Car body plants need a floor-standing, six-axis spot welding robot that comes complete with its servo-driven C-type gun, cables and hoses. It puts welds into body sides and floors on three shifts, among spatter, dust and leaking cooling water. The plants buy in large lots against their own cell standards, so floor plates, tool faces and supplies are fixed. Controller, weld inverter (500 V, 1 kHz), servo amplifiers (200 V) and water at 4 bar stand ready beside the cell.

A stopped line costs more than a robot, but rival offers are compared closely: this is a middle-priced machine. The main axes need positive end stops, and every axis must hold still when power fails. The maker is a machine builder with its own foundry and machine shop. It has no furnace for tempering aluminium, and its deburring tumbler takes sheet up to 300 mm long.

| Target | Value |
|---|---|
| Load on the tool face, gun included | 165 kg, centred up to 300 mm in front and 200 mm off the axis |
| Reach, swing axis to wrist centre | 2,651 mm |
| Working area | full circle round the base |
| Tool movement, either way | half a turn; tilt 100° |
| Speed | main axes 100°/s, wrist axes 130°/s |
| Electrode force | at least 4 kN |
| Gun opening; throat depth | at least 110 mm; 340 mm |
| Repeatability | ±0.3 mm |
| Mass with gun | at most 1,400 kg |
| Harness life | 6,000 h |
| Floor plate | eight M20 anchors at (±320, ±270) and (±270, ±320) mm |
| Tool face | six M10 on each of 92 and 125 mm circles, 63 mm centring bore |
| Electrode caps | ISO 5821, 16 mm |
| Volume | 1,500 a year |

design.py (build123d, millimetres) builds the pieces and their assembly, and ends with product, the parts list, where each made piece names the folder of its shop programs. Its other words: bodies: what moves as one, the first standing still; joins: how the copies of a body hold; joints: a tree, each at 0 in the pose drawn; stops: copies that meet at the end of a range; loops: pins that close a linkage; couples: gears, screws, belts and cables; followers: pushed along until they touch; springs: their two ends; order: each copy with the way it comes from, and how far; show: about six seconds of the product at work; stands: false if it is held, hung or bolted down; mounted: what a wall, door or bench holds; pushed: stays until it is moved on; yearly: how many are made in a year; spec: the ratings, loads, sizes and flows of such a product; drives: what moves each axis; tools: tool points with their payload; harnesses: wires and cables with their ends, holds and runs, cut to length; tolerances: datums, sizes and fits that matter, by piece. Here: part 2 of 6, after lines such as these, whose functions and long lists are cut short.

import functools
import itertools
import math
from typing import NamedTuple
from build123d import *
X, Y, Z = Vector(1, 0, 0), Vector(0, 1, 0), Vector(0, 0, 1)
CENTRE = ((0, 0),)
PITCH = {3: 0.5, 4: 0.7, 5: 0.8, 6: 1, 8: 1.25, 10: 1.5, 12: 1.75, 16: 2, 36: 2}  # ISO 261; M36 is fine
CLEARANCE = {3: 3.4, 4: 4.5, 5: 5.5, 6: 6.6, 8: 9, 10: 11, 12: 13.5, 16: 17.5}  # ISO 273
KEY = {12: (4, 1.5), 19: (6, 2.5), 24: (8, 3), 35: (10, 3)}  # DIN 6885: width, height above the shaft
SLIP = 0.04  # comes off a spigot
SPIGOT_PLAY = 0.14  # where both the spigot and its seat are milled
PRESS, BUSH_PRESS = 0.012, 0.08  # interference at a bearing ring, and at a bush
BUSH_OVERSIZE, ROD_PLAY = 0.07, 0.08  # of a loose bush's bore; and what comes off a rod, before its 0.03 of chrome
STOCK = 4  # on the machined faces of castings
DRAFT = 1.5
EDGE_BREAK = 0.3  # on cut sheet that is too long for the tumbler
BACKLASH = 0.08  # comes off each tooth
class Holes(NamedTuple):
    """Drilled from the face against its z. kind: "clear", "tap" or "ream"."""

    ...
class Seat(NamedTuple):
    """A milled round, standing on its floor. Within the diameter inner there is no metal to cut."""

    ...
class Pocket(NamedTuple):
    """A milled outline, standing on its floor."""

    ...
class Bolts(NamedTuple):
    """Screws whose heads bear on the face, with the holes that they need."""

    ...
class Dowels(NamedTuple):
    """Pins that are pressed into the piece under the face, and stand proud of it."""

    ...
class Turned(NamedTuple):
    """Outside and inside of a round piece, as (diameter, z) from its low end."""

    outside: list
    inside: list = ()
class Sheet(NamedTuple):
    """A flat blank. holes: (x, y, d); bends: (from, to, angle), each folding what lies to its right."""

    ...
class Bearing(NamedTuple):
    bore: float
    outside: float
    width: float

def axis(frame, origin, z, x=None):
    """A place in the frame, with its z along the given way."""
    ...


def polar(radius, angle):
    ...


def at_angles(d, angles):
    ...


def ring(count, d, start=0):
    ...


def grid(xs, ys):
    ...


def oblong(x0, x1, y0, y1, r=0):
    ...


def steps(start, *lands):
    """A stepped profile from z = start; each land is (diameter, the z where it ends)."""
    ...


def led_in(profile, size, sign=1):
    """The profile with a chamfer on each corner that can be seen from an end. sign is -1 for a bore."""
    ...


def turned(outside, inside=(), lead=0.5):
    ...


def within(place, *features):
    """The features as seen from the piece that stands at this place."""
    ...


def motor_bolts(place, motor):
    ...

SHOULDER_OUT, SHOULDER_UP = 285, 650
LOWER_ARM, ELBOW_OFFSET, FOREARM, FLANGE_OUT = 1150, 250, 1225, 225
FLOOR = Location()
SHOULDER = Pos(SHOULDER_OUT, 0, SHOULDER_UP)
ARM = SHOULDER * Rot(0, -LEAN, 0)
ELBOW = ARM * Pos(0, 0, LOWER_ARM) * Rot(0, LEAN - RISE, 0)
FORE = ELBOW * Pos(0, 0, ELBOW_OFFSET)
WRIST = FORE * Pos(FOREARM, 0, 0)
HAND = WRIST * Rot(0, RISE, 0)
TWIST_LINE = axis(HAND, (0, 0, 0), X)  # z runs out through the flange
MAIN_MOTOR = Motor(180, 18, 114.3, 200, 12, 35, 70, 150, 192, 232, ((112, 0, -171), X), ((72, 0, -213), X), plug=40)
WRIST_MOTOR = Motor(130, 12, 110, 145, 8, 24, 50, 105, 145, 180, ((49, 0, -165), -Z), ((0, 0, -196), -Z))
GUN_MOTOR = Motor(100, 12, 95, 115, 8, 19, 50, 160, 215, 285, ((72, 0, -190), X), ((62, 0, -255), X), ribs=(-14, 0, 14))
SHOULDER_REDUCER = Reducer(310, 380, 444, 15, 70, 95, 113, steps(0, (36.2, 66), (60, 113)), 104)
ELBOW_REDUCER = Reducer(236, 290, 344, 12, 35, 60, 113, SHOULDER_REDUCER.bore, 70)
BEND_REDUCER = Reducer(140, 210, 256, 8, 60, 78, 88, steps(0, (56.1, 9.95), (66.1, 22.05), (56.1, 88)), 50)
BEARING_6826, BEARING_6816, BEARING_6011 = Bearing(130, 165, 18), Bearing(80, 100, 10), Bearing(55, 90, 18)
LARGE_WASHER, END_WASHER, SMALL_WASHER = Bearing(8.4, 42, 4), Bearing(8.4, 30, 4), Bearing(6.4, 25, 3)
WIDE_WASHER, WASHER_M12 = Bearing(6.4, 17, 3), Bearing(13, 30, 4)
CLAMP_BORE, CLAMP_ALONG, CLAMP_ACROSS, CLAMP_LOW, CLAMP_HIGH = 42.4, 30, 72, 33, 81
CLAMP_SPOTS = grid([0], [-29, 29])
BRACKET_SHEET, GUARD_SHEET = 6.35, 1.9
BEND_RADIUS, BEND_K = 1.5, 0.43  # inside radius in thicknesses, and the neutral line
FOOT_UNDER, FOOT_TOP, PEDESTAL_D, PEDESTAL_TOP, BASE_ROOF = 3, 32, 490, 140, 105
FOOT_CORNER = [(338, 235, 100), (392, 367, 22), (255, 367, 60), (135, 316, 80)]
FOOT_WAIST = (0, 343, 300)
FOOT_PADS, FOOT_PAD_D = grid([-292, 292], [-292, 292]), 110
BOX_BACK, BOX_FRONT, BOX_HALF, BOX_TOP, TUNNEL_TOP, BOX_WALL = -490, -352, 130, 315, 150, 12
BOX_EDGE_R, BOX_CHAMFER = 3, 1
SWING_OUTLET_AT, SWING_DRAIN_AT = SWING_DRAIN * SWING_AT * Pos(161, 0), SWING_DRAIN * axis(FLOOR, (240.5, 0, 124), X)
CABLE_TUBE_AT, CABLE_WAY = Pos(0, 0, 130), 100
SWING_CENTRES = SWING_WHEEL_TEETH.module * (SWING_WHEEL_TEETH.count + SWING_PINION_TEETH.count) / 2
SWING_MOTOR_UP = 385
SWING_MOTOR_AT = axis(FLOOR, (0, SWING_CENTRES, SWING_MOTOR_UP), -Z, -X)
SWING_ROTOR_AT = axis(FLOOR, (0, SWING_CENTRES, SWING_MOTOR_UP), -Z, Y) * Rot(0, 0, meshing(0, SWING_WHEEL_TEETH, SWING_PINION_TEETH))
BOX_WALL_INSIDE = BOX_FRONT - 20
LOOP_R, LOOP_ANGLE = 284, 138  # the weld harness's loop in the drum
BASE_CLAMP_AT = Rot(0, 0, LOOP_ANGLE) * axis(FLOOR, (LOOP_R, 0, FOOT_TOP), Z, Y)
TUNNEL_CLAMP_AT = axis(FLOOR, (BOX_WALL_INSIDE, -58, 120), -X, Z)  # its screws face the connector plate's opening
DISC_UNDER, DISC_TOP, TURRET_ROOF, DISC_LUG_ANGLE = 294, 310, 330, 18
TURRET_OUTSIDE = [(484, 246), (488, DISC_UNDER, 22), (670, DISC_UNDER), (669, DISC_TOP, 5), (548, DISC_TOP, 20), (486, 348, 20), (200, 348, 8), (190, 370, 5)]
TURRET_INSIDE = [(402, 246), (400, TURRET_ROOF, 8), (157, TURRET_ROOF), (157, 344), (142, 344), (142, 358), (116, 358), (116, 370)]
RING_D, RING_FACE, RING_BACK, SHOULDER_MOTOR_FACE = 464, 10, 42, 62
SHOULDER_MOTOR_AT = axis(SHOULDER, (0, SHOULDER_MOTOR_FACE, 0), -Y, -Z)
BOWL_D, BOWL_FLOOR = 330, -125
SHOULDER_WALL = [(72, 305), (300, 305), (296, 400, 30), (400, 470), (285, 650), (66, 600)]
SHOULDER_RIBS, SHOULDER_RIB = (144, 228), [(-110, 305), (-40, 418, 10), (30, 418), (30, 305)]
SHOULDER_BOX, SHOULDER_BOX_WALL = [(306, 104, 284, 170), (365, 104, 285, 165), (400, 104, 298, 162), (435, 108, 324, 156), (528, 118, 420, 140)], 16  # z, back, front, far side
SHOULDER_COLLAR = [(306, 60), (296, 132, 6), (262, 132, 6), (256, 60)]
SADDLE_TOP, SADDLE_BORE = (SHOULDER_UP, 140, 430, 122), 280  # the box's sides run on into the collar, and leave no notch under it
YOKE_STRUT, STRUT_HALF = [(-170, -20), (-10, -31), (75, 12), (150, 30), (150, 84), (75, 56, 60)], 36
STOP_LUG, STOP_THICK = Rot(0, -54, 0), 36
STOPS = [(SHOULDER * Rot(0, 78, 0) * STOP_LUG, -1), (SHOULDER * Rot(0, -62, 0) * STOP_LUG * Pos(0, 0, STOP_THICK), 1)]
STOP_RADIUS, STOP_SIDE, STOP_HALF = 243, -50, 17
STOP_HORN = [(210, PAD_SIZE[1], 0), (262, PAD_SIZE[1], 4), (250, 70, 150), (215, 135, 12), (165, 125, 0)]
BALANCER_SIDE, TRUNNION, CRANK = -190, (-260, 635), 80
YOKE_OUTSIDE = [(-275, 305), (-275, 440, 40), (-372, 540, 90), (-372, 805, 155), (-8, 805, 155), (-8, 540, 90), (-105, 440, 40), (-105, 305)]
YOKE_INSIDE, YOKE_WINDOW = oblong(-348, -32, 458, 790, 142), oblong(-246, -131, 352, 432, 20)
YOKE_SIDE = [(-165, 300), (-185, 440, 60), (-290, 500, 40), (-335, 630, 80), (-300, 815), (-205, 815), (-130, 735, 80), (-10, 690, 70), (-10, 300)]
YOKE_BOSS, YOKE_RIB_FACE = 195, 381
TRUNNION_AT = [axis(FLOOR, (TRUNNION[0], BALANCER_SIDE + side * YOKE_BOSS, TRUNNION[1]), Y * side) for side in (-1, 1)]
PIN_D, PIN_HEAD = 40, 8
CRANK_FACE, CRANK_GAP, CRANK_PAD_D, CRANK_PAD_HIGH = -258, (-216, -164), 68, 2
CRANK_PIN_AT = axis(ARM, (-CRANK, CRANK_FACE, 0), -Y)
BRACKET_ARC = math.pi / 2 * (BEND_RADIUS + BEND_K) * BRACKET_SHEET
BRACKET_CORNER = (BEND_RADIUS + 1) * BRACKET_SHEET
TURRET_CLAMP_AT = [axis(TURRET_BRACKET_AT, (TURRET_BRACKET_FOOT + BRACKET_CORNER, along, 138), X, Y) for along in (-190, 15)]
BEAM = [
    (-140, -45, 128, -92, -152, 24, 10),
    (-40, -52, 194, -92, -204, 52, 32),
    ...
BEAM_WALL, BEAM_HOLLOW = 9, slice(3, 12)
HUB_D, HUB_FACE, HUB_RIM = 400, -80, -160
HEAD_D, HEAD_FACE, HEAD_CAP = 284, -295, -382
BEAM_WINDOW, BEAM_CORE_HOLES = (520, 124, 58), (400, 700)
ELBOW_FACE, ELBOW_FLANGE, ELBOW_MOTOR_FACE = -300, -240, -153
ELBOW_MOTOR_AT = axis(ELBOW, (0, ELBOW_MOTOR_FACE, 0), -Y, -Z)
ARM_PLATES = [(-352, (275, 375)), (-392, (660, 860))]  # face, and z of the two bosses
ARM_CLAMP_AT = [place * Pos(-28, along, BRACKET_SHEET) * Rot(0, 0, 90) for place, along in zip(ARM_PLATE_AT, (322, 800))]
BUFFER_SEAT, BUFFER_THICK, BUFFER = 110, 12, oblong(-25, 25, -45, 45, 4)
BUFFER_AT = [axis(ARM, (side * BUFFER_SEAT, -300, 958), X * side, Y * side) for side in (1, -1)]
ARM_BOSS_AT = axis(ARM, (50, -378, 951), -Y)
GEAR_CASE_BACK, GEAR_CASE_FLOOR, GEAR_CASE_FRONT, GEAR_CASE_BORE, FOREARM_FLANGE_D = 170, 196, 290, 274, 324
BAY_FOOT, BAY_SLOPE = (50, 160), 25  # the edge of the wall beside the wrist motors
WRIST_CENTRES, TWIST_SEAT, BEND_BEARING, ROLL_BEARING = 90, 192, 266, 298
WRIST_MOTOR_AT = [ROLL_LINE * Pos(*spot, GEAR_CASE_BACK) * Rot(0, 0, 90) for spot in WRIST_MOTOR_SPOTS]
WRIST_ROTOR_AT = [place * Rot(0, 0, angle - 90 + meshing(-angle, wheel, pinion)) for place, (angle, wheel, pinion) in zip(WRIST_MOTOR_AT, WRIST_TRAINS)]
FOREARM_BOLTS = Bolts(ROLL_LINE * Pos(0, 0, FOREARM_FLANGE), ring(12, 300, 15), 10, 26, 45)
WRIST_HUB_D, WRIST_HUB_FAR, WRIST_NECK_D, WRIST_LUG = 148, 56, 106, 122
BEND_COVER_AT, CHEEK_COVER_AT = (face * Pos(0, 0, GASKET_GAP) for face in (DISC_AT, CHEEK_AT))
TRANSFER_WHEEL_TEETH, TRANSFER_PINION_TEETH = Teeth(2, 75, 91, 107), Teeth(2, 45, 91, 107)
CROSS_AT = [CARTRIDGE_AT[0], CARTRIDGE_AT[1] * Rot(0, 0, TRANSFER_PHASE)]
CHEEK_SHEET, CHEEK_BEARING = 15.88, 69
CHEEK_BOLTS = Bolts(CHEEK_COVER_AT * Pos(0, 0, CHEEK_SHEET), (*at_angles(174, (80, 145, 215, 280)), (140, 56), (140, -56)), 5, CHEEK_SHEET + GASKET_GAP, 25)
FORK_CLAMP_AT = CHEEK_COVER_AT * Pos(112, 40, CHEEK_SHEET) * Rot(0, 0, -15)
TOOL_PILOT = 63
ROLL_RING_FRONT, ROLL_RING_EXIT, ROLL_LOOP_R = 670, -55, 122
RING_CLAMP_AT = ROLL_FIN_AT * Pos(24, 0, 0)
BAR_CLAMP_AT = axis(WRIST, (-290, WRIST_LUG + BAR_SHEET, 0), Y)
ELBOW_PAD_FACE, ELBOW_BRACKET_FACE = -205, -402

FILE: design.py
ELBOW_BRACKET_AT = axis(ELBOW, (288, ELBOW_PAD_FACE, 135), -Y, -X)
ELBOW_BRACKET_BOLTS = Bolts(ELBOW_BRACKET_AT * Pos(0, 0, BRACKET_SHEET), grid([17], [-20, 20]), 10, BRACKET_SHEET, 25)
ELBOW_BRACKET_FIRST = 46 + BRACKET_ARC / 2
ELBOW_BRACKET_SECOND = ELBOW_BRACKET_FIRST + BRACKET_ARC + ELBOW_PAD_FACE - ELBOW_BRACKET_FACE - 2 * BRACKET_CORNER
ELBOW_BRACKET = Sheet(
    BRACKET_SHEET,
    [(0, -36, 6), (290, -36, 30), (400, -108, 20), (470, -96, 20), (470, -40, 20), (400, 0, 30), (290, 36, 30), (0, 36, 6)],
    [(*spot, CLEARANCE[10]) for spot in ELBOW_BRACKET_BOLTS.spots],
    [((ELBOW_BRACKET_SECOND, -36), (ELBOW_BRACKET_SECOND, 36), -90), ((ELBOW_BRACKET_FIRST, -36), (ELBOW_BRACKET_FIRST, 36), 90)],
)
ELBOW_CLAMP_AT = axis(ELBOW, (55, ELBOW_BRACKET_FACE, 195), -Y) * Rot(0, 0, 30)
LOOP_PLATE_AT = axis(ELBOW, (GEAR_CASE_FRONT, 0, 48), X)
LOOP_PLATE_BOLTS = Bolts(LOOP_PLATE_AT * Pos(0, 0, BRACKET_SHEET), grid([-50, 10], [0]), 10, BRACKET_SHEET, 25)
LOOP_PLATE = Sheet(BRACKET_SHEET, oblong(-225, 164, -24, 24, 8), [(*spot, CLEARANCE[10]) for spot in LOOP_PLATE_BOLTS.spots])
LOOP_CLAMP_AT = [LOOP_PLATE_AT * Pos(side, 0, BRACKET_SHEET) * Rot(0, 0, 90) for side in (-183, ROLL_LOOP_R)]

# ---------------------------------------------------------------- gun

GUN_BACK, GUN_HALF, GUN_FRONT, ELECTRODE_OUT = 400, 80, 790, 845
GUN_AXIS = HAND * Pos(ELECTRODE_OUT, 0, 0)
GUN_GAP, GUN_STROKE, CAP_WEAR = 25, 130, 20
ADAPTER = Turned(
    [(62, 220), (TOOL_PILOT - SPIGOT_PLAY, 220.5), (TOOL_PILOT - SPIGOT_PLAY, FLANGE_OUT), (160, FLANGE_OUT), (216, 240), (216, 250), (166, 262), (166, 370), (216, 382), (216, GUN_BACK)],
    [(40, 220), (40, 243), (146, 243), (150, GUN_BACK)],
)
ADAPTER_BOLTS = Bolts(TWIST_LINE * Pos(0, 0, 243), ring(6, 125), 10, 18, 30)
BACK_PLATE = (GUN_BACK, 424, -GUN_HALF, GUN_HALF, -110, 110)
BACK_PLATE_CIRCLE = 192
BACK_PLATE_BOLTS = Bolts(TWIST_LINE * Pos(0, 0, BACK_PLATE[1]), at_angles(BACK_PLATE_CIRCLE, (50, 90, 130, 230, 270, 310)), 10, 24, FOREARM_BOLTS.length)
BACK_PLATE_DOWELS = Dowels(TWIST_LINE * Pos(0, 0, GUN_BACK), ring(2, BACK_PLATE_CIRCLE, 70), 10, 24, 12)
FRONT_PLATE = (760, GUN_FRONT, -GUN_HALF, GUN_HALF, -198, 240)
SIDE_SHEET = 12.7
SIDE_PLATE_AT = [axis(HAND, (0, y, 0), -Y) for y in (-GUN_HALF, GUN_HALF + SIDE_SHEET)]
SIDE_ROWS = dict(back=sum(BACK_PLATE[:2]) / 2, front=sum(FRONT_PLATE[:2]) / 2)
SIDE_SCREW_UP, SIDE_DOWEL_UP = (-26, 0, 26), (-46, 46)  # the dowels carry the gun's moment, 9 kN each in a hard stop
SIDE_SPOTS = dict(back=grid([SIDE_ROWS["back"]], SIDE_SCREW_UP), transformer=grid([525, 640], [-25, 25]), front=grid([SIDE_ROWS["front"]], SIDE_SCREW_UP))
SIDE_DOWELS = {name: [Dowels(axis(HAND, (0, side * GUN_HALF, 0), Y * side), grid([x], SIDE_DOWEL_UP), 10, 32, 12.5) for side in (-1, 1)] for name, x in SIDE_ROWS.items()}
SIDE_BOLTS = {name: [Bolts(axis(HAND, (0, side * (GUN_HALF + SIDE_SHEET), 0), Y * side), spots, 10, SIDE_SHEET, 30) for side in (-1, 1)] for name, spots in SIDE_SPOTS.items()}
SIDE_PLATE = Sheet(SIDE_SHEET, oblong(GUN_BACK + 0.5, GUN_FRONT + 2, -60, 60, 10), [(*spot, CLEARANCE[10]) for spots in SIDE_SPOTS.values() for spot in spots])
TRANSFORMER = (500, 665, -GUN_HALF, GUN_HALF, -45, 325)

ACTUATOR_LOW, ACTUATOR_TOP, ACTUATOR_BORE = -198, 298, 84
ACTUATOR_OUTLINE = oblong(-55, 55, -58, 58, 3)
ACTUATOR_SUNK = 10
ACTUATOR_BOLTS = Bolts(axis(GUN_AXIS, (55 - ACTUATOR_SUNK, 0, 0), X), grid([-48.5, 48.5], range(-155, 221, 75)), 8, 110 - ACTUATOR_SUNK, 120)
ACTUATOR_DOWELS = [Dowels(axis(GUN_AXIS, (0, 0, z), way), ring(2, 106, 30), 8, 22, 11, room=0) for z, way in ((ACTUATOR_LOW, -Z), (ACTUATOR_TOP, Z))]
ACTUATOR_CORNERS = grid([-42, 42], [-44, 44])
GUIDE_LOW, GUIDE_BUSH, GUIDE_ROD_OUT, GUIDE_ROD_D = -246, Bearing(38, 44, 36), 33, 10
ROD_SCRAPER = Bearing(38, 48, 7)
GUIDE_BOLTS = Bolts(axis(GUN_AXIS, (0, 0, GUIDE_LOW), -Z), ACTUATOR_CORNERS, 8, 48, 65)
BELT_CENTRES, BELT_FLOOR, BELT_CASE_TOP = 136, 323, 368
BELT_CASE_OUTLINE, BELT_ROOM = oblong(-85, 60, -196, 64, 4), oblong(-70, 52, -180, 54, 11)
BELT_CASE_BOLTS = Bolts(GUN_AXIS * Pos(0, 0, BELT_FLOOR), ACTUATOR_CORNERS, 8, 25, 40)
LID_AT = GUN_AXIS * Pos(0, 0, BELT_CASE_TOP)
LID_BOLTS = Bolts(LID_AT * Pos(0, 0, BRACKET_SHEET), ((-77, -187), (-77, -66), (-77, 55), (50, -187), (52, 56)), 5, BRACKET_SHEET, 16)
LID = Sheet(BRACKET_SHEET, BELT_CASE_OUTLINE, [(*spot, CLEARANCE[5]) for spot in LID_BOLTS.spots])
GUN_MOTOR_AT = axis(GUN_AXIS, (0, -BELT_CENTRES, ACTUATOR_TOP), Z, -X)
SMALL_PULLEY, LARGE_PULLEY, BELT_LOW, BELT_WIDTH = 37, 75.2, 332, 15  # HTD 5M, 24 and 48 teeth
CARRIER_LOW, NUT_SEAT, NUT_LENGTH, NUT_PILOT = -28, 40, 50, 32
NUT_CARRIER = Turned(led_in(steps(CARRIER_LOW, (ACTUATOR_BORE - 0.6, NUT_SEAT)), 0.5), steps(CARRIER_LOW, (33, 14), (31.4, 19), (24, NUT_SEAT - 6), (NUT_PILOT, NUT_SEAT)))
NUT_BOLTS = Bolts(GUN_AXIS * Pos(0, 0, NUT_SEAT + 10), ring(4, 45, 45), 5, 10, 20)
HOLDER_TOP, HOLDER_TIP, UPPER_TIP, LOWER_AXIS = -434, -552, -655, -766
# A cup keeps the weld current out of the rod and the ball screw. A pin under the shunt bar's clamp locks and clocks the holder
ROD_END, ROD_SPIGOT, CUP_D, CUP_WALL, HOLDER_D = -460, 24, 30, 3, 44
GUN_ROD = turned(steps(ROD_END, (ROD_SPIGOT + BUSH_PRESS, HOLDER_TOP + CUP_WALL), (GUIDE_BUSH.bore - ROD_PLAY, CARRIER_LOW), (30.5, CARRIER_LOW + 4), (33, 12)), steps(ROD_END, (0, -115), (22, 12)))
ROD_CUP = turned(steps(ROD_END - 1 - CUP_WALL, (CUP_D + BUSH_PRESS, HOLDER_TOP), (HOLDER_D - 1, HOLDER_TOP + CUP_WALL)), steps(ROD_END - 1 - CUP_WALL, (0, ROD_END - 1), (ROD_SPIGOT, HOLDER_TOP + CUP_WALL)))
HOLDER_PIN_AT = axis(FLOOR, (0, 0, -448), Y)
HOLDER_PIN_D, HOLDER_PIN_HALF = 9.525, 21
HOLDER_PIN_HOLE = Holes(HOLDER_PIN_AT * Pos(0, 0, HOLDER_D / 2), CENTRE, 9.6, HOLDER_D)
SHANK_D, SHANK_SEAT, CAP_TAPER, CAP_SEAT, CAP_LENGTH, TAPER = 16, 14, 12, 9, 20, 0.1  # ISO 5821 caps, 1:10
UPPER_HOLDER = Turned(led_in([(24, HOLDER_TIP), (HOLDER_D, -512), (HOLDER_D, HOLDER_TOP)], 0.5), [(SHANK_D, HOLDER_TIP), (SHANK_D - TAPER * 16, HOLDER_TIP + 16), *steps(HOLDER_TIP + 16, (9, -498), (5.1, -481), (0, ROD_END - 2 - CUP_WALL), (CUP_D, HOLDER_TOP))])
LOWER_FLAT = LOWER_AXIS + 17
UPPER_CAP_AT, LOWER_CAP_AT = GUN_AXIS * Pos(0, 0, UPPER_TIP), axis(GUN_AXIS, (0, 0, UPPER_TIP - GUN_GAP), -Z)
SHANK_FROM = CAP_LENGTH - CAP_SEAT
UPPER_SHANK, LOWER_SHANK = (
    Turned([(CAP_TAPER - TAPER * CAP_SEAT, SHANK_FROM), (CAP_TAPER + TAPER * 2, CAP_LENGTH + 2), (SHANK_D, CAP_LENGTH + 4), (SHANK_D, out), (SHANK_D - TAPER * SHANK_SEAT, out + SHANK_SEAT)], steps(SHANK_FROM, (8, out + SHANK_SEAT)))
    for out in (HOLDER_TIP - UPPER_TIP, UPPER_TIP - GUN_GAP - LOWER_FLAT)
)
UPPER_WATER_TUBE, LOWER_WATER_TUBE = Bearing(4, 5, 155), Bearing(4, 5, 82)
C_ARM_THICK, C_ARM_FACE, C_ARM_NOSE = 38.1, 757, 765
C_ARM_AT = axis(HAND, (0, C_ARM_THICK / 2, 0), -Y)
C_ARM = [(C_ARM_FACE, -92), (650, -92, 15), (630, -188, 30), (350, -232, 120), (354, -872, 105), (C_ARM_NOSE, -796), (C_ARM_NOSE, -746), (462, -748, 35), (460, -338, 50), (C_ARM_FACE, -290)]
INSULATOR_AT = axis(HAND, (C_ARM_FACE, 0, -145), X)
# The insulating bushes fit reamed holes in plate and arm: they locate the arm and take the weld force in shear, at 11 MPa.
# The screws are tightened to 45 N m, which puts 50 MPa on the flanges
BUSH_D, BUSH_FLANGE, BUSH_IN_PLATE, BUSH_IN_ARM, INSULATOR_SHEET = 20, 3, 10, 10, 3
BUSH_SEAT = INSULATOR_AT * Pos(0, 0, INSULATOR_SHEET + BUSH_IN_PLATE)
BUSH_LENGTH, BUSH_HEAD = BUSH_IN_PLATE + INSULATOR_SHEET + BUSH_IN_ARM, BUSH_FLANGE + WASHER_M12.width
C_ARM_BOLTS = Bolts(BUSH_SEAT * Pos(0, 0, BUSH_HEAD), grid([0], [-34, 0, 34]), 12, BUSH_HEAD + BUSH_LENGTH + 1, 55)
INSULATOR = Sheet(INSULATOR_SHEET, oblong(-22, 22, -53, 53, 3), [(*spot, BUSH_D + 0.3) for spot in C_ARM_BOLTS.spots])
INSULATING_BUSH = turned(steps(-BUSH_LENGTH, (BUSH_D - SLIP / 2, 0), (WASHER_M12.outside, BUSH_FLANGE)), steps(-BUSH_LENGTH, (12.5, BUSH_FLANGE)))
LOWER_HOLDER_AT = axis(HAND, (0, 0, LOWER_AXIS), X)
HOLDER_SHANK, HOLDER_SEAT, PORT_FLAT = 30, 70, 13
# The shank runs out in a cone of 15 degrees, since a shoulder would be a notch where the moment is greatest
LOWER_HOLDER = turned(steps(C_ARM_NOSE - HOLDER_SEAT, (HOLDER_SHANK - SLIP, C_ARM_NOSE + 1)) + steps(C_ARM_NOSE + 16, (38, 866)), lead=1)
# The arm's nose is slit from below, and three screws draw it shut round the holder
NOSE_SLIT, NOSE_SAW, NOSE_SLIT_END = 2, 100, (700, LOWER_AXIS - 62)
NOSE_JAW = (C_ARM_THICK - NOSE_SLIT) / 2
HOLDER_SCREWS = Bolts(axis(HAND, (0, C_ARM_THICK / 2, LOWER_AXIS - 23), Y), grid([707, 728, 749], [0]), 8, NOSE_JAW + NOSE_SLIT, 35)
SHUNT_SIDE, SHUNT_WIDTH, SHUNT_THICK, SHUNT_FRONT, SHUNT_TOP = -58, 40, 10, 733, -222
SHUNT_BAR_AT, SHUNT_BAR_THICK = GUN_AXIS * Pos(0, 0, -468), 30
SHUNT_BAR = [(-112, -78, 3), (-85, -78, 20), (-20, -33, 30), (30, -33, 9), (30, -16, 7), (52, -16, 3), (52, 16, 3), (30, 16, 7), (30, 33, 9), (-33, 33, 22), (-36, 0, 20), (-90, -38, 20), (-112, -38, 3)]
SHUNT_BAR_BOLTS = Bolts(axis(SHUNT_BAR_AT, (43, -16, SHUNT_BAR_THICK / 2), -Y), grid([0], [-7.5, 7.5]), 6, 17, 30)
BUS_SHEET, BUS_WIDTH, BUS_LENGTH, BUS_TOP, BUS_ROWS = 12.7, 38.1, 255, -55, (15, 40, 218, 241)
BUS_BAR = Sheet(BUS_SHEET, oblong(0, BUS_LENGTH, -BUS_WIDTH / 2, BUS_WIDTH / 2))
BUS_AT = [axis(HAND, (648, SHUNT_SIDE, BUS_TOP), X, -Z), axis(HAND, (560, C_ARM_THICK / 2, BUS_TOP), Y, -Z)]
TERMINAL_BOLTS = [Bolts(place * Pos(0, 0, BUS_SHEET), grid(BUS_ROWS[:2], [0]), 8, BUS_SHEET, 25) for place in BUS_AT]
BUS_ARM_BOLTS = Bolts(BUS_AT[1] * Pos(0, 0, BUS_SHEET), grid(BUS_ROWS[2:], [0]), 8, BUS_SHEET, 25)
BUS_SHUNT_BOLTS = Bolts(BUS_AT[0] * Rot(180, 0, 0), grid(BUS_ROWS[2:], [0]), 8, BUS_SHEET + SHUNT_THICK, 30)
SHUNT_BOLTS = Bolts(axis(HAND, (SHUNT_FRONT - SHUNT_THICK, SHUNT_SIDE, -453), -X), grid([-10, 10], [0]), 8, SHUNT_THICK, 25)
UPPER_PORT_AT = [axis(GUN_AXIS, (-22, 0, -483), -X), axis(GUN_AXIS, (0, 22, -504), Y)]
LOWER_WAYS = [(LOWER_AXIS - 11, 785), (LOWER_AXIS, 802)]  # z of each waterway, and x of its port
C_ARM_TIES = ((400, -480), (404, -700), (640, -778))
MANIFOLD_AT = SIDE_PLATE_AT[0] * Pos(730, -34, SIDE_SHEET) * Rot(0, 0, -45)
MANIFOLD_BOLTS, MANIFOLD_PORTS = Bolts(MANIFOLD_AT * Pos(0, 0, 110), grid([-14, 14], [13]), 6, 110, 120), grid([-11, 11], [26, 46, 81, 101])
# The manifold has two galleries, supply and return, each with its column of four ports and a fifth underneath.
# These two pass through the side plate, and cool the transformer and its diodes
COOLING_SPOTS, COOLING_BOSS = grid([-10, 10], [-4]), 12
COOLING_PORT_AT = [axis(HAND, (694, 50, z), -Y) for z in (-10, -30)]
PRIMARY_AT, THERMOSTAT_AT = axis(HAND, (TRANSFORMER[0] - 20, -30, 150), -X), axis(HAND, (TRANSFORMER[0] - 20, -50, 90), -X)
# The base is earthed to each of the two supplies, and the gun's fixed arm to the transformer's case
EARTH_AT = [axis(FLOOR, (BOX_WALL_INSIDE, -5, 195), -X), axis(FLOOR, (BOX_WALL_INSIDE, 80, 235), -X), axis(HAND, (600, 68, TRANSFORMER[4]), -Z), axis(HAND, (600, C_ARM_THICK / 2, -230), Y)]
EARTH_WASHER, EARTH_LUG = Bearing(6.4, 11, 0.7), 1
EARTH_BOLTS = [Bolts(place * Pos(0, 0, EARTH_WASHER.width + EARTH_LUG), CENTRE, 6, EARTH_WASHER.width + EARTH_LUG, 12) for place in EARTH_AT]
TRANSFORMER_CUTS = within(HAND, *[bolts.tapped for bolts in SIDE_BOLTS["transformer"]], *[bolts.tapped_through(20) for bolts in TERMINAL_BOLTS], EARTH_BOLTS[2].tapped)
SHUNT_CUTS = within(HAND, BUS_SHUNT_BOLTS.clear, SHUNT_BOLTS.clear)
SCREW_END = ACTUATOR_TOP + GUN_MOTOR.reach
SCREW_THREAD = Holes(Pos(0, 0, SCREW_END), CENTRE, 6, 16, "tap", False)
LOWER_PORT_AT = [axis(HAND, (x, PORT_FLAT, max(z, LOWER_AXIS - 8)), Y) for z, x in LOWER_WAYS]

# ---------------------------------------------------------------- fittings

MAIN_MOTOR_AT = [SWING_MOTOR_AT, SHOULDER_MOTOR_AT, ELBOW_MOTOR_AT]
MAIN_ROTOR_AT = [SWING_ROTOR_AT, SHOULDER_MOTOR_AT, ELBOW_MOTOR_AT]
MAIN_MOTOR_BOLTS = [motor_bolts(place, MAIN_MOTOR) for place in MAIN_MOTOR_AT]
WRIST_MOTOR_BOLTS = [motor_bolts(place, WRIST_MOTOR) for place in WRIST_MOTOR_AT]
BELT_TAKE_UP = 3  # the gun's motor shifts on thin screws, to tension the belt
GUN_MOTOR_GRIP = GUN_MOTOR.flange + WIDE_WASHER.width
GUN_MOTOR_BOLTS = Bolts(axis(GUN_MOTOR_AT, (0, 0, -GUN_MOTOR_GRIP), -Z), ring(4, GUN_MOTOR.circle, 45), CLEARANCE[GUN_MOTOR.screw] - BELT_TAKE_UP, GUN_MOTOR_GRIP, 25)
DISC_CLAMP_AT = Rot(0, 0, LOOP_ANGLE) * axis(FLOOR, (LOOP_R - 2, 0, DISC_UNDER), -Z, Y)
ADAPTER_FLAT_TURN = 10
ADAPTER_FLAT_AT = HAND * Rot(ADAPTER_FLAT_TURN, 0, 0) * axis(FLOOR, (316, -81, 0), -Y)
CLAMP_AT = [BASE_CLAMP_AT, DISC_CLAMP_AT, LOOP_CLAMP_AT[0], RING_CLAMP_AT, BAR_CLAMP_AT, FORK_CLAMP_AT, ADAPTER_FLAT_AT * Rot(0, 0, 65), TUNNEL_CLAMP_AT]
TWIN_CLAMP_AT = [*TURRET_CLAMP_AT, *ARM_CLAMP_AT, ELBOW_CLAMP_AT]
GUN_CLAMP_AT = SIDE_PLATE_AT[0] * Pos(468, -24, SIDE_SHEET) * Rot(0, 0, -40)
TALL_CLAMP_AT = [Pos(-135, 36, 348), LOOP_CLAMP_AT[1], GUN_CLAMP_AT]
CLAMPS = {"Clamp": CLAMP_AT, "Twin clamp": TWIN_CLAMP_AT, "Tall clamp": TALL_CLAMP_AT}
# The clamps grip the conduit directly, and every other bundle through rubber: its bore, and the clamp, number and height of each
INSERTS = {
    "Clamp insert": (22, [("Twin clamp", 5, CLAMP_LOW)]),
    "Swing clamp insert": (29, [("Clamp", 8, CLAMP_LOW), ("Tall clamp", 1, CLAMP_HIGH)]),
    "Weld clamp insert": (38, [("Clamp", k, CLAMP_LOW) for k in range(1, 8)] + [("Twin clamp", k, CLAMP_HIGH) for k in range(1, 6)] + [("Tall clamp", k, CLAMP_HIGH) for k in (2, 3)]),
}
TURRET_TIE_AT = [Rot(0, 0, angle) * axis(FLOOR, (310, 0, DISC_TOP), Z, Y) for angle in (118, 66)]
ELBOW_TIE_AT = LOOP_PLATE_AT * Pos(-120, 0, BRACKET_SHEET) * Rot(0, 0, 90)
CLIP_BORE, CLIP_UP = 18, 20
CLIP_AT = ELBOW * Pos(BAY_FOOT[0], -171, BAY_FOOT[1]) * Rot(0, -BAY_SLOPE, 0) * Pos(42, 0, 0)
TIE_AT = [*[C_ARM_AT * Pos(*spot) * Rot(180, 0, angle) for spot, angle in zip(C_ARM_TIES, (90, 90, 0))], *TURRET_TIE_AT, ELBOW_TIE_AT]
CLAMP_HEIGHTS = {(CLAMP_LOW,): 66, (CLAMP_LOW, CLAMP_HIGH): 114, (CLAMP_HIGH,): 111}  # by the heights of their bores
CLAMP_BOLTS, TWIN_CLAMP_BOLTS, TALL_CLAMP_BOLTS = (
    [Bolts(place * Pos(0, 0, height), CLAMP_SPOTS, 6, height, length) for place in places]
    for places, height, length in zip((CLAMP_AT, TWIN_CLAMP_AT, TALL_CLAMP_AT), CLAMP_HEIGHTS.values(), (75, 120, 120))
)
# each grease nipple's place, and the wall under it
NIPPLES = [
    (Pos(-130, 120, 348), 18),
    (axis(SHOULDER, (0, SHOULDER_MOTOR_FACE, 107), Y), 32),
    (axis(ARM, (0, HEAD_CAP - 4, LOWER_ARM), -Y), 22),
    (axis(FORE, (235, 0, 148.5), Z), 16),
    (BEND_COVER_AT * Pos(0, 0, 34), 15),
    (CRANK_PIN_AT * Pos(0, 0, PIN_HEAD), 10),
]
# grease inlets and outlets, shut by plugs
DRAIN_HOLES = [
    Holes(axis(ARM, (60, BOWL_FLOOR, -60), -Y), CENTRE, 8, 45, "tap"),
    Holes(axis(FORE, (895, -115, 0), -Y), CENTRE, 8, 24, "tap"),
    Holes(axis(FORE, (GEAR_CASE_BACK - STOCK, 0, 0), -X), grid([-55], [-100, 100]), 8, GEAR_CASE_FLOOR - GEAR_CASE_BACK + STOCK, "tap"),
    Holes(axis(ELBOW, (0, ELBOW_MOTOR_FACE + STOCK, 0), Y), ((-118, 0), (0, -118)), 8, 36, "tap"),
    Holes(Pos(70, -150, 348), CENTRE, 8, 18, "tap"),
    Holes(axis(WRIST, (0, 0, -WRIST_HUB_D / 2), -Z), CENTRE, 8, 31, "tap"),
    Holes(axis(HAND, (146, 0, -100), -Z), CENTRE, 8, 70, "tap"),
    Holes(CHEEK_BOLTS.face, ((-50, -30),), 8, CHEEK_SHEET, "tap"),
    Holes(SWING_DRAIN_AT, CENTRE, 8, 12, "tap", False),
    Holes(axis(GUN_AXIS, (0, ACTUATOR_OUTLINE[2][1], 108), Y), CENTRE, 8, 17, "tap"),  # a nozzle reaches the ball screw through this one
]
ROLL_INPUT = turned(steps(42, (70, 50), (80, 62), (70, 113)), steps(42, (42, 113)))
BEND_INPUT = turned(steps(64, (56, 72), (66, 84), (56, 153)), steps(64, (CLEARANCE[8], 153)))
BEND_REDUCER_CAP = Turned(steps(80, (216, 92)), steps(80, (BEND_REDUCER.body - SLIP, BEND_REDUCER.length), (150, 89), (56.1, 92)))
CAP_GREASE_WAYS = Holes(Pos(0, 0, 92), ring(6, 80), 12, 3)
TWIST_INPUT = turned(steps(44, (36, 52), (44, 62), (36, 76)), steps(44, (CLEARANCE[6], 76)))
PINION_WASHER_AT = [place * Pos(0, 0, motor.reach + 1) for place, motor in zip([SWING_ROTOR_AT, *WRIST_ROTOR_AT], [MAIN_MOTOR] + 3 * [WRIST_MOTOR])]
SMALL_WASHER_AT = [*[place * Pos(0, 0, TRANSFER_WHEEL_TEETH.end) for place in CROSS_AT], *[GUN_AXIS * Pos(0, y, SCREW_END + 1) for y in (0, -BELT_CENTRES)]]
# washers that lap over the outer rings of the bearings in aluminium
RETAINER_BOLTS = [
    Bolts(face * Pos(0, 0, SMALL_WASHER.width), spots, 6, SMALL_WASHER.width, 12)
    for face, spots in (
        (axis(FORE, (ROLL_BEARING, 0, 0), -X), ring(3, 104)),
        (axis(HAND, (0, CHEEK_BEARING + BEARING_6816.width, 0), Y), ring(2, 114, 90)),
        (axis(GUN_AXIS, (0, 0, ACTUATOR_TOP), -Z), ring(2, 54, 90)),
    )
]
NIPPLE_HOLES = [Holes(place, CENTRE, 8, wall, "tap") for place, wall in NIPPLES]

# ---------------------------------------------------------------- features

ALONG_X, ALONG_Y, SIDE_VIEW = axis(FLOOR, (0, 0, 0), X), axis(FLOOR, (0, 0, 0), Y), axis(FLOOR, (0, 0, 0), -Y)


def outline(corners, place=FLOOR):
    """A sketch through corners (x, y) or (x, y, radius)."""
    points = [Vector(corner[0], corner[1]) for corner in corners]
    bends = []
    for k, (corner, point) in enumerate(zip(corners, points)):
        back, on = (points[k - 1] - point).normalized(), (points[(k + 1) % len(points)] - point).normalized()
        half, radius = math.radians(back.get_angle(on)) / 2, sum(corner[2:])
        if radius:
            leg, crown = radius / math.tan(half), radius / math.sin(half) - radius
            bends.append((point + back * leg, point + (back + on).normalized() * crown, point + on * leg))
        else:
            bends.append((point,))
    with BuildSketch(Plane(place)) as sketch:
        with BuildLine():
            for bend, following in zip(bends, bends[1:] + bends[:1]):
                if len(bend) > 1:
                    ThreePointArc(*bend)
                Line(bend[-1], following[0])
        make_face()
    return sketch.sketch


def prism(corners, low, high, place=FLOOR, mode=Mode.ADD):
    extrude(outline(corners, place * Pos(0, 0, low)), high - low, dir=Plane(place).z_dir, mode=mode)


def block(x0, x1, y0, y1, z0, z1, r=0, place=FLOOR, mode=Mode.ADD):
    prism(oblong(x0, x1, y0, y1, r), z0, z1, place, mode)


def drafted(corners, low, high, place=FLOOR, mode=Mode.ADD):
    """A prism that narrows by the draft from low to high."""
    face = outline(corners).face()
    face = face if face.normal_at().Z * (high - low) > 0 else -face
    add(place * Pos(0, 0, low) * Solid.extrude_taper(face, Z * (high - low), DRAFT), mode=mode)


def rounds(d, low, high, place=FLOOR, spots=CENTRE, mode=Mode.ADD):
    with Locations([place * Pos(*spot, (low + high) / 2) for spot in spots]):
        Cylinder(d / 2, high - low, mode=mode)


def hexagon(flats, low, high, mode=Mode.ADD):
    prism(ring(6, flats / math.cos(math.pi / 6)), low, high, mode=mode)


def revolved(profile, place=FLOOR, mode=Mode.ADD):
    """A body of revolution about z, through (diameter, z) or (diameter, z, radius)."""
    section = outline([(point[0] / 2, *point[1:]) for point in profile], place * SIDE_VIEW)
    revolve(section, Axis(place.position, Plane(place).z_dir), mode=mode)


def lathe(piece):
    """A round piece with its bores; a diameter of 0 parts two blind ones."""
    bores = [list(run) for hollow, run in itertools.groupby(piece.inside, lambda point: point[0] > 0) if hollow]
    for profile in (piece.outside, *bores):
        revolved([(0, profile[0][1]), *profile, (0, profile[-1][1])], mode=Mode.ADD if profile is piece.outside else Mode.SUBTRACT)


def two_circles(first, second, centres, place=FLOOR):
    """A sketch round a circle at the origin and a smaller one on +x."""
    angle = math.degrees(math.acos((first - second) / 2 / centres))
    (ax, ay), (bx, by) = polar(first / 2, angle), polar(second / 2, angle)
    with BuildSketch(Plane(place)) as sketch:
        with BuildLine():
            ThreePointArc((ax, ay), (-first / 2, 0), (ax, -ay))
            Line((ax, -ay), (centres + bx, -by))
            ThreePointArc((centres + bx, -by), (centres + second / 2, 0), (centres + bx, by))
            Line((centres + bx, by), (ax, ay))
        make_face()
    return sketch.sketch


def cutter(cut):
    """What one seat, pocket or hole takes away."""
    with BuildPart(mode=Mode.PRIVATE) as tool:
        if isinstance(cut, Pocket):
            prism(cut.corners, 0, cut.high)
        elif isinstance(cut, Seat):
            mouth = [(cut.d, cut.high - cut.lead), (cut.d + 2 * cut.lead, cut.high)] if cut.lead else [(cut.d, cut.high)]
            revolved([(cut.inner, 0), (cut.d, 0), *mouth, (cut.inner, cut.high)])
        elif cut.kind == "tap" and not cut.through:
            core, floor = round(cut.d - PITCH[cut.d] + 0.01, 1), -cut.depth - 2 * PITCH[cut.d]
            revolved([(0, floor - 0.3 * core), (core, floor), (core, -cut.depth), (cut.d, -cut.depth), (cut.d, 0), (0, 0)])
        else:
            floor = -cut.depth - cut.through
            revolved([(0, floor - 0.3 * cut.d * (not cut.through)), (cut.d, floor), (cut.d, 0), (0, 0)])
    return tool.part


def machine(cuts):
    """Takes the seats, pockets and holes out of the piece that is being built."""
    tools = []
    for cut in cuts:
        tool = cutter(cut)
        tools += [cut.face * Pos(*spot) * tool for spot in cut.spots]
    if tools:
        add(tools, mode=Mode.SUBTRACT)


def flank(module, count, radius, backlash):
    """Half the angle, in degrees, that an involute tooth fills at this radius."""
    pressure = math.radians(20)
    roll = math.acos(min(module * count / 2 * math.cos(pressure) / radius, 1))
    return math.degrees((math.pi / 2 - backlash / module) / count + math.tan(pressure) - pressure - math.tan(roll) + roll)


def toothed(teeth, place=FLOOR, addendum=1.1, dedendum=1.25, backlash=BACKLASH):
    """A sketch of the whole wheel."""
    pitch = teeth.module * teeth.count / 2
    root, tip = pitch - dedendum * teeth.module, pitch + addendum * teeth.module
    foot = max(root, pitch * math.cos(math.radians(20)))
    foot = foot if foot > root + 0.1 else root
    side = [(r, flank(teeth.module, teeth.count, r, backlash)) for r in (foot, (foot + tip) / 2, tip)]
    step = 360 / teeth.count
    with BuildSketch(Plane(place * Pos(0, 0, teeth.start))) as sketch:
        edges = []
        for k in range(teeth.count):
            for way in (-1, 1):
                edges.append(Edge.make_three_point_arc(*(polar(r, k * step + way * half) for r, half in side)))
                if foot > root:
                    edges.append(Edge.make_line(*(polar(r, k * step + way * side[0][1]) for r in (root, foot))))
            edges.append(Edge.make_line(polar(tip, k * step - side[2][1]), polar(tip, k * step + side[2][1])))
            edges.append(Edge.make_line(polar(root, k * step + side[0][1]), polar(root, (k + 1) * step - side[0][1])))
        add(Face(Wire.combine(edges)[0]))
    return sketch.sketch


def hob(teeth):
    with BuildPart(mode=Mode.PRIVATE) as gaps:
        rounds(teeth.tip + 2, teeth.start, teeth.end)
        extrude(toothed(teeth), teeth.end - teeth.start, dir=Z, mode=Mode.SUBTRACT)
    add(gaps.part, mode=Mode.SUBTRACT)


def spline_hole(teeth):
    return toothed(teeth, addendum=1.12, dedendum=0.85, backlash=0)


def broach_spline(teeth):
    extrude(spline_hole(teeth), teeth.end - teeth.start, dir=Z, mode=Mode.SUBTRACT)


def keyway(shaft, low, high):
    width, height = KEY[shaft]
    block(0, shaft / 2 + height + 0.3, -width / 2, width / 2, low, high, mode=Mode.SUBTRACT)


def key(shaft, low, high):
    width, height = KEY[shaft]
    block(shaft / 4, shaft / 2 + height, -width / 2, width / 2, low, high)


def mitre_flank(mitre):
    """Root, foot, middle and tip of the +y flank of the gap on +x, at the heel."""
    count, points = mitre.count * math.sqrt(2), []
    foot = mitre.cone * math.cos(math.radians(20))
    tip = mitre.cone + 1.3 * mitre.module
    for radius in (mitre.cone - 1.35 * mitre.module, foot, (foot + tip) / 2, tip):
        out, across = polar(radius, 180 / count - flank(mitre.module, count, radius, BACKLASH))
        points.append(Vector(out / math.sqrt(2), across * (1 if points else 0.72), (2 * mitre.cone - out) / math.sqrt(2)))
    return points


def mill_mitre(mitre):
    """Cuts the gaps, which taper to the apex, and leaves a tooth on +x."""
    sections = []
    for share in (0.5, 1.1):
        right = [point * share for point in mitre_flank(mitre)]
        left = [Vector(point.X, -point.Y, point.Z) for point in right]
        lines = [Edge.make_line(*pair) for pair in (right[:2], left[:2], (left[0], right[0]), (left[3], right[3]))]
        sections.append(Wire.combine([*lines, Edge.make_three_point_arc(*right[1:]), Edge.make_three_point_arc(*left[1:])])[0])
    with PolarLocations(0, mitre.count, 180 / mitre.count):
        add(Solid.make_loft(sections, ruled=True), mode=Mode.SUBTRACT)


def flat_blank(sheet, windows=()):
    with BuildSketch() as sketch:
        add(outline(sheet.corners))
        for x, y, d in sheet.holes:
            with Locations((x, y)):
                Circle(d / 2, mode=Mode.SUBTRACT)
        for window in windows:
            add(outline(window), mode=Mode.SUBTRACT)
    return sketch.sketch


def fold(sheet, windows=()):
    """Adds the blank, bent along each of its lines in turn."""
    t = sheet.thickness
    solid = Solid.extrude(flat_blank(sheet, windows).face(), Z * t)
    for start, end, angle in sheet.bends:
        out = (Vector(end) - Vector(start)).normalized().cross(Z)
        allowance = math.radians(abs(angle)) * (BEND_RADIUS + BEND_K) * t
        a, b = (Vector(point) - out * (allowance / 2) for point in (start, end))
        hinge = Axis(a + Z * (t / 2 + math.copysign((BEND_RADIUS + 0.5) * t, angle)), out.cross(Z) * angle)
        stays = solid.split(Plane(a, z_dir=out), Keep.BOTTOM)
        flange = solid.split(Plane(a + out * allowance, z_dir=out), Keep.TOP).translate(-out * allowance).rotate(hinge, abs(angle))
        corner = Solid.revolve(Face(Wire.make_polygon([a, b, b + Z * t, a + Z * t])), abs(angle), hinge)
        solid = stays.fuse(corner, flange)
    add(solid)


def break_edges(piece):
    """Chamfers the outline and the windows of the sheet that is being built."""

    def is_square(edge):
        normals = [face.normal_at(edge @ 0.5) for face in piece.faces() if edge in face.edges()]
        return not edge.is_closed and normals[0].get_angle(normals[-1]) > 45

    chamfer(piece.edges().filter_by(is_square), EDGE_BREAK)

def radial(radius, angle, z):
    return Rot(0, 0, angle) * axis(FLOOR, (radius, 0, z), X)


# ---------------------------------------------------------------- castings, as they leave the sand


def base_box(front, top):
    """The outside of the tunnel or of the connector box."""
    with BuildPart(mode=Mode.PRIVATE) as box:
        drafted(oblong(BOX_BACK - 30, front, -BOX_HALF, BOX_HALF, 16), FOOT_UNDER, top)
        fillet(box.edges().group_by(Axis.Z)[-1], BOX_EDGE_R)
    return box.part


@functools.cache
def base_casting():
    half = [*FOOT_CORNER, FOOT_WAIST, *[(-x, y, r) for x, y, r in FOOT_CORNER[::-1]]]
    with BuildPart() as base:
        drafted(half + [(-x, -y, r) for x, y, r in half], FOOT_UNDER, FOOT_TOP)
        fillet(base.edges().group_by(Axis.Z)[-1], 4)
        rounds(FOOT_PAD_D, -STOCK, FOOT_UNDER, spots=FOOT_PADS)
        revolved([(0, 20), (PEDESTAL_D + 20, 20), (PEDESTAL_D + 20, FOOT_TOP), (PEDESTAL_D - 4, FOOT_TOP, 5), (PEDESTAL_D - 10, PEDESTAL_TOP, 12), (0, PEDESTAL_TOP)])
        add(base_box(-190, TUNNEL_TOP - 15))
        add(base_box(BOX_FRONT, BOX_TOP))
        block(BOX_BACK - 40, BOX_BACK, -150, 150, 0, 330, mode=Mode.SUBTRACT)
        chamfer(base.faces().sort_by(Axis.X)[0].edges(), BOX_CHAMFER)
        # the hollow under the reducer, the tunnel and the connector box
        revolved([(0, 0), (452, 0), (446, BASE_ROOF + 10, 12), (340, BASE_ROOF + 10, 5), (326, BASE_ROOF - STOCK), (262, BASE_ROOF - STOCK), (258, BASE_ROOF + 2, 3), (CABLE_WAY, BASE_ROOF + 2, 15), (CABLE_WAY, 150), (0, 150)], mode=Mode.SUBTRACT)
        for angle in (20, 70, 110, 250, 290, 340):
            prism([(228, 10), (228, 120), (168, 120), (168, 100)], -8, 8, Rot(0, 0, angle) * SIDE_VIEW)
        prism(oblong(-114, 114, 16, BASE_ROOF - STOCK - 1, 12), BOX_BACK + 20, -185, ALONG_X, Mode.SUBTRACT)
        prism([(-114, 16, 12), (114, 16, 12), (108, BOX_TOP - BOX_WALL, 12), (-108, BOX_TOP - BOX_WALL, 12)], BOX_BACK + 20, BOX_WALL_INSIDE, ALONG_X, Mode.SUBTRACT)
        prism(oblong(-99, 99, 28, 292, 12), BOX_BACK, BOX_BACK + 20, ALONG_X, Mode.SUBTRACT)
        prism(oblong(-345, -228, FOOT_TOP + 4, 96, 15), -140, -95, SIDE_VIEW, Mode.SUBTRACT)
    return base.part


def box_section(z, back, front, far, wall=0):
    return outline(oblong(back + wall, front - wall, RING_FACE + 6 + 2 * wall, far - wall, 12), Pos(0, 0, z))


def shoulder_saddle():
    with BuildPart(mode=Mode.PRIVATE) as saddle:
        loft([box_section(*row) for row in (SHOULDER_BOX[-1], SADDLE_TOP)], ruled=True)
        rounds(SADDLE_BORE, 0, 200, SHOULDER * ALONG_Y, mode=Mode.SUBTRACT)
    return saddle.part


def shoulder_box(wall):
    """The box behind the shoulder's wall or, with a wall, its core."""
    with BuildPart(mode=Mode.PRIVATE) as box:
        loft([box_section(*row, wall) for row in SHOULDER_BOX], ruled=True)
        if wall:
            prism(oblong(0, 500, 352, SHOULDER_BOX[-1][0] - wall), -200, 0, SIDE_VIEW, Mode.INTERSECT)
            rounds(56, -200, -100, SIDE_VIEW, [(200, 430)])
    return box.part


@functools.cache
def turret_casting():
    on_shoulder = SHOULDER * ALONG_Y
    with BuildPart() as yoke:
        prism(YOKE_OUTSIDE, -350, 0, ALONG_X)
        prism(YOKE_SIDE, 0, 400, SIDE_VIEW, Mode.INTERSECT)
        for place in TRUNNION_AT:
            revolved([(0, -30), (136, -30), (112, STOCK, 4), (0, STOCK)], place)
        # stiffening ribs on the outer cheek, and a lifting lug on the bridge
        for rib in ([(-215, 618, 4), (-130, 618, 8), (-130, 642, 8), (-215, 642, 4)], [(-275, 540, 8), (-150, 540, 8), (-150, 562, 8), (-275, 562, 8)], [(-70, 520, 8), (-44, 520, 8), (-44, 600, 30), (-84, 650, 8), (-102, 634, 8), (-70, 592, 20)]):
            prism(rib, 340, YOKE_RIB_FACE, SIDE_VIEW)
        prism(oblong(-270, -205, 730, 775, 10), 280, 345, SIDE_VIEW)
        for opening in (YOKE_INSIDE, YOKE_WINDOW):
            prism(opening, -360, 10, ALONG_X, Mode.SUBTRACT)
        rounds(250, 440, 510, spots=[(-332, BALANCER_SIDE)], mode=Mode.SUBTRACT)
    with BuildPart() as turret:
        revolved([(0, 246), *TURRET_OUTSIDE, (0, 370)])
        drafted(oblong(-94, 94, SWING_CENTRES - 94, SWING_CENTRES + 94, 28), DISC_TOP - 5, SWING_MOTOR_UP + STOCK)
        add(yoke.part)
        revolved([(0, RING_FACE - STOCK), (RING_D, RING_FACE - STOCK), (RING_D, RING_BACK + 4, 6), (326, RING_BACK + 4, 8), (310, SHOULDER_MOTOR_FACE + STOCK, 10), (0, SHOULDER_MOTOR_FACE + STOCK)], on_shoulder)
        prism(SHOULDER_WALL, -RING_BACK - 2, -RING_FACE - 2, SIDE_VIEW)
        add(shoulder_box(0))
        add(shoulder_saddle())
        revolved(SHOULDER_COLLAR, on_shoulder)
        prism(YOKE_STRUT, TRUNNION[1] - STRUT_HALF, TRUNNION[1] + STRUT_HALF)
        add(shoulder_box(SHOULDER_BOX_WALL), mode=Mode.SUBTRACT)
        for x in SHOULDER_RIBS:
            prism(SHOULDER_RIB, x - 13, x + 13, ALONG_X)
        prism(oblong(SHOULDER_OUT - 30, SHOULDER_OUT + 30, 870, 922, 6), -RING_BACK + 4, -RING_FACE - 2, SIDE_VIEW)
        for place, side in STOPS:
            prism([(x, side * z, r) for x, z, r in STOP_HORN], -RING_BACK + 6, -STOP_SIDE + STOP_HALF, place * SIDE_VIEW)
        rounds(SHOULDER_REDUCER.flange + 6, -80, RING_FACE - STOCK, on_shoulder, mode=Mode.SUBTRACT)
        drafted(oblong(280, 330, -40, 40, 10), DISC_TOP - 5, 356, Rot(0, 0, DISC_LUG_ANGLE))
        revolved([(0, 240), (402, 240), *TURRET_INSIDE[1:], (116, 400), (0, 400)], mode=Mode.SUBTRACT)
        drafted(oblong(-20, 20, -38, 38), 24, 0, DISC_CLAMP_AT, Mode.SUBTRACT)
        rounds(84, 278, 400, spots=[(0, SWING_CENTRES)], mode=Mode.SUBTRACT)
        revolved([(0, 0), *steps(0, (SHOULDER_REDUCER.body - 2 * STOCK, 30), (MAIN_MOTOR.pilot - 2 * STOCK, 80)), (0, 80)], on_shoulder, Mode.SUBTRACT)
        with BuildSketch(Plane.XY.offset(DISC_UNDER - 10)):  # the weld harness rises through this slot
            SlotArc(CenterArc((0, 0), LOOP_R + 4, LOOP_ANGLE + 16, 36, mode=Mode.PRIVATE), 66)
        extrude(amount=80, mode=Mode.SUBTRACT)
    return turret.part


def beam_section(z, back, front, inner, outer, wide, deep, wall=0):
    back, front, inner, outer = back + wall, front - wall, inner - wall, outer + wall
    slope, r = math.tan(math.radians(DRAFT)), 14 if wall else 22
    corners = [(back, inner + back * slope, r), (0, inner, 300), (front - wide / 2, inner - (front - wide / 2) * slope, 14), (front, inner - 0.7 * deep - 5, 14)]
    corners += [(front, outer + deep + 3, 14), (front - wide + wall / 2, outer + (front - wide) * slope, 20), (0, outer, 300), (back, outer - back * slope, r)]
    return outline(corners, Pos(0, 0, z))


@functools.cache
def beam():
    with BuildPart() as part:
        loft([beam_section(*row) for row in BEAM])
    return part.part


@functools.cache
def beam_core():
    """The beam's hollow, with the window and the two holes that carry its core."""
    with BuildPart() as core:
        loft([beam_section(*row, BEAM_WALL) for row in BEAM[BEAM_HOLLOW]])
        for d, z in ((HUB_D + 4, 0), (ELBOW_REDUCER.flange + 50, LOWER_ARM)):
            rounds(d, 0, 420, SIDE_VIEW, [(0, z)], Mode.SUBTRACT)
        middle, length, width = BEAM_WINDOW
        prism(oblong(-width / 2, width / 2, middle - length / 2, middle + length / 2, width / 2 - 1), 300, 410, SIDE_VIEW)
        rounds(50, 80, 230, SIDE_VIEW, grid([0], BEAM_CORE_HOLES))
        for place in BUFFER_AT:
            block(-25, 25, 23, 47, -20, 0, 8, ARM.inverse() * place, Mode.SUBTRACT)
        rounds(26, -22, 0, ARM.inverse() * ARM_BOSS_AT, mode=Mode.SUBTRACT)
    return core.part


@functools.cache
def lower_arm_outside():
    on_head = Pos(0, 0, LOWER_ARM) * ALONG_Y
    on_crank = Pos(-CRANK, 0, 0) * ALONG_Y
    with BuildPart() as bridge:
        prism([(-105, 22), (-50, -22), (84, 160), (18, 196)], CRANK_PAD_HIGH - CRANK_GAP[0], 310, SIDE_VIEW)
        prism([(-200, -40), (-246, -40), (-252, 30, 100), (-297, 165), (-297, 200), (-200, 200)], -130, 100, ALONG_X, Mode.INTERSECT)
        revolved([(0, CRANK_FACE - STOCK), (120, CRANK_FACE - STOCK, 4), (128, CRANK_GAP[0] - CRANK_PAD_HIGH), *steps(CRANK_GAP[0] - CRANK_PAD_HIGH, (CRANK_PAD_D, CRANK_GAP[0] + STOCK)), (0, CRANK_GAP[0] + STOCK)], on_crank)
    with BuildPart() as arm:
        add(beam())
        rounds(ELBOW_REDUCER.flange + 20, HEAD_FACE, -150, on_head, mode=Mode.SUBTRACT)
        revolved([(0, HEAD_CAP - 4), (60, HEAD_CAP - 4, 3), (68, HEAD_CAP, 3), (226, HEAD_CAP, 4), (236, HEAD_CAP + 14, 4), (HEAD_D - 8, HEAD_CAP + 22, 14), (HEAD_D, HEAD_FACE), (0, HEAD_FACE)], on_head)
        revolved([(0, HUB_RIM), (HUB_D - 6, HUB_RIM, 16), (HUB_D, HUB_FACE, 4), (0, HUB_FACE)], ALONG_Y)
        revolved([(0, -330), (BOWL_D + 10, -330), (BOWL_D - 6, BOWL_FLOOR, 12), (0, BOWL_FLOOR)], ALONG_Y, Mode.SUBTRACT)
        add(bridge.part)
        revolved([(0, CRANK_GAP[1] - STOCK), *steps(CRANK_GAP[1] - STOCK, (CRANK_PAD_D, CRANK_GAP[1] + CRANK_PAD_HIGH)), (100, CRANK_GAP[1] + CRANK_PAD_HIGH, 4), (112, BOWL_FLOOR + 5), (0, BOWL_FLOOR + 5)], on_crank)
        prism(oblong(STOP_RADIUS - STOP_HALF, STOP_RADIUS + STOP_HALF, 0, STOP_THICK, 4), -STOP_SIDE - STOP_HALF, 125, STOP_LUG * SIDE_VIEW)
        revolved([(0, HEAD_CAP + 18), (110, HEAD_CAP + 18, 15), (124, HEAD_FACE), (0, HEAD_FACE)], on_head, Mode.SUBTRACT)
        for face, rows in ARM_PLATES:
            rounds(40, -face - 34, -face + STOCK, SIDE_VIEW, grid([0], rows))
        for place in BUFFER_AT:
            prism(BUFFER, -12, 0, ARM.inverse() * place)
        rounds(26, -12, 0, ARM.inverse() * ARM_BOSS_AT)
    return arm.part


@functools.cache
def lower_arm_casting():
    with BuildPart() as arm:
        add(lower_arm_outside())
        add(beam_core(), mode=Mode.SUBTRACT)
    return arm.part
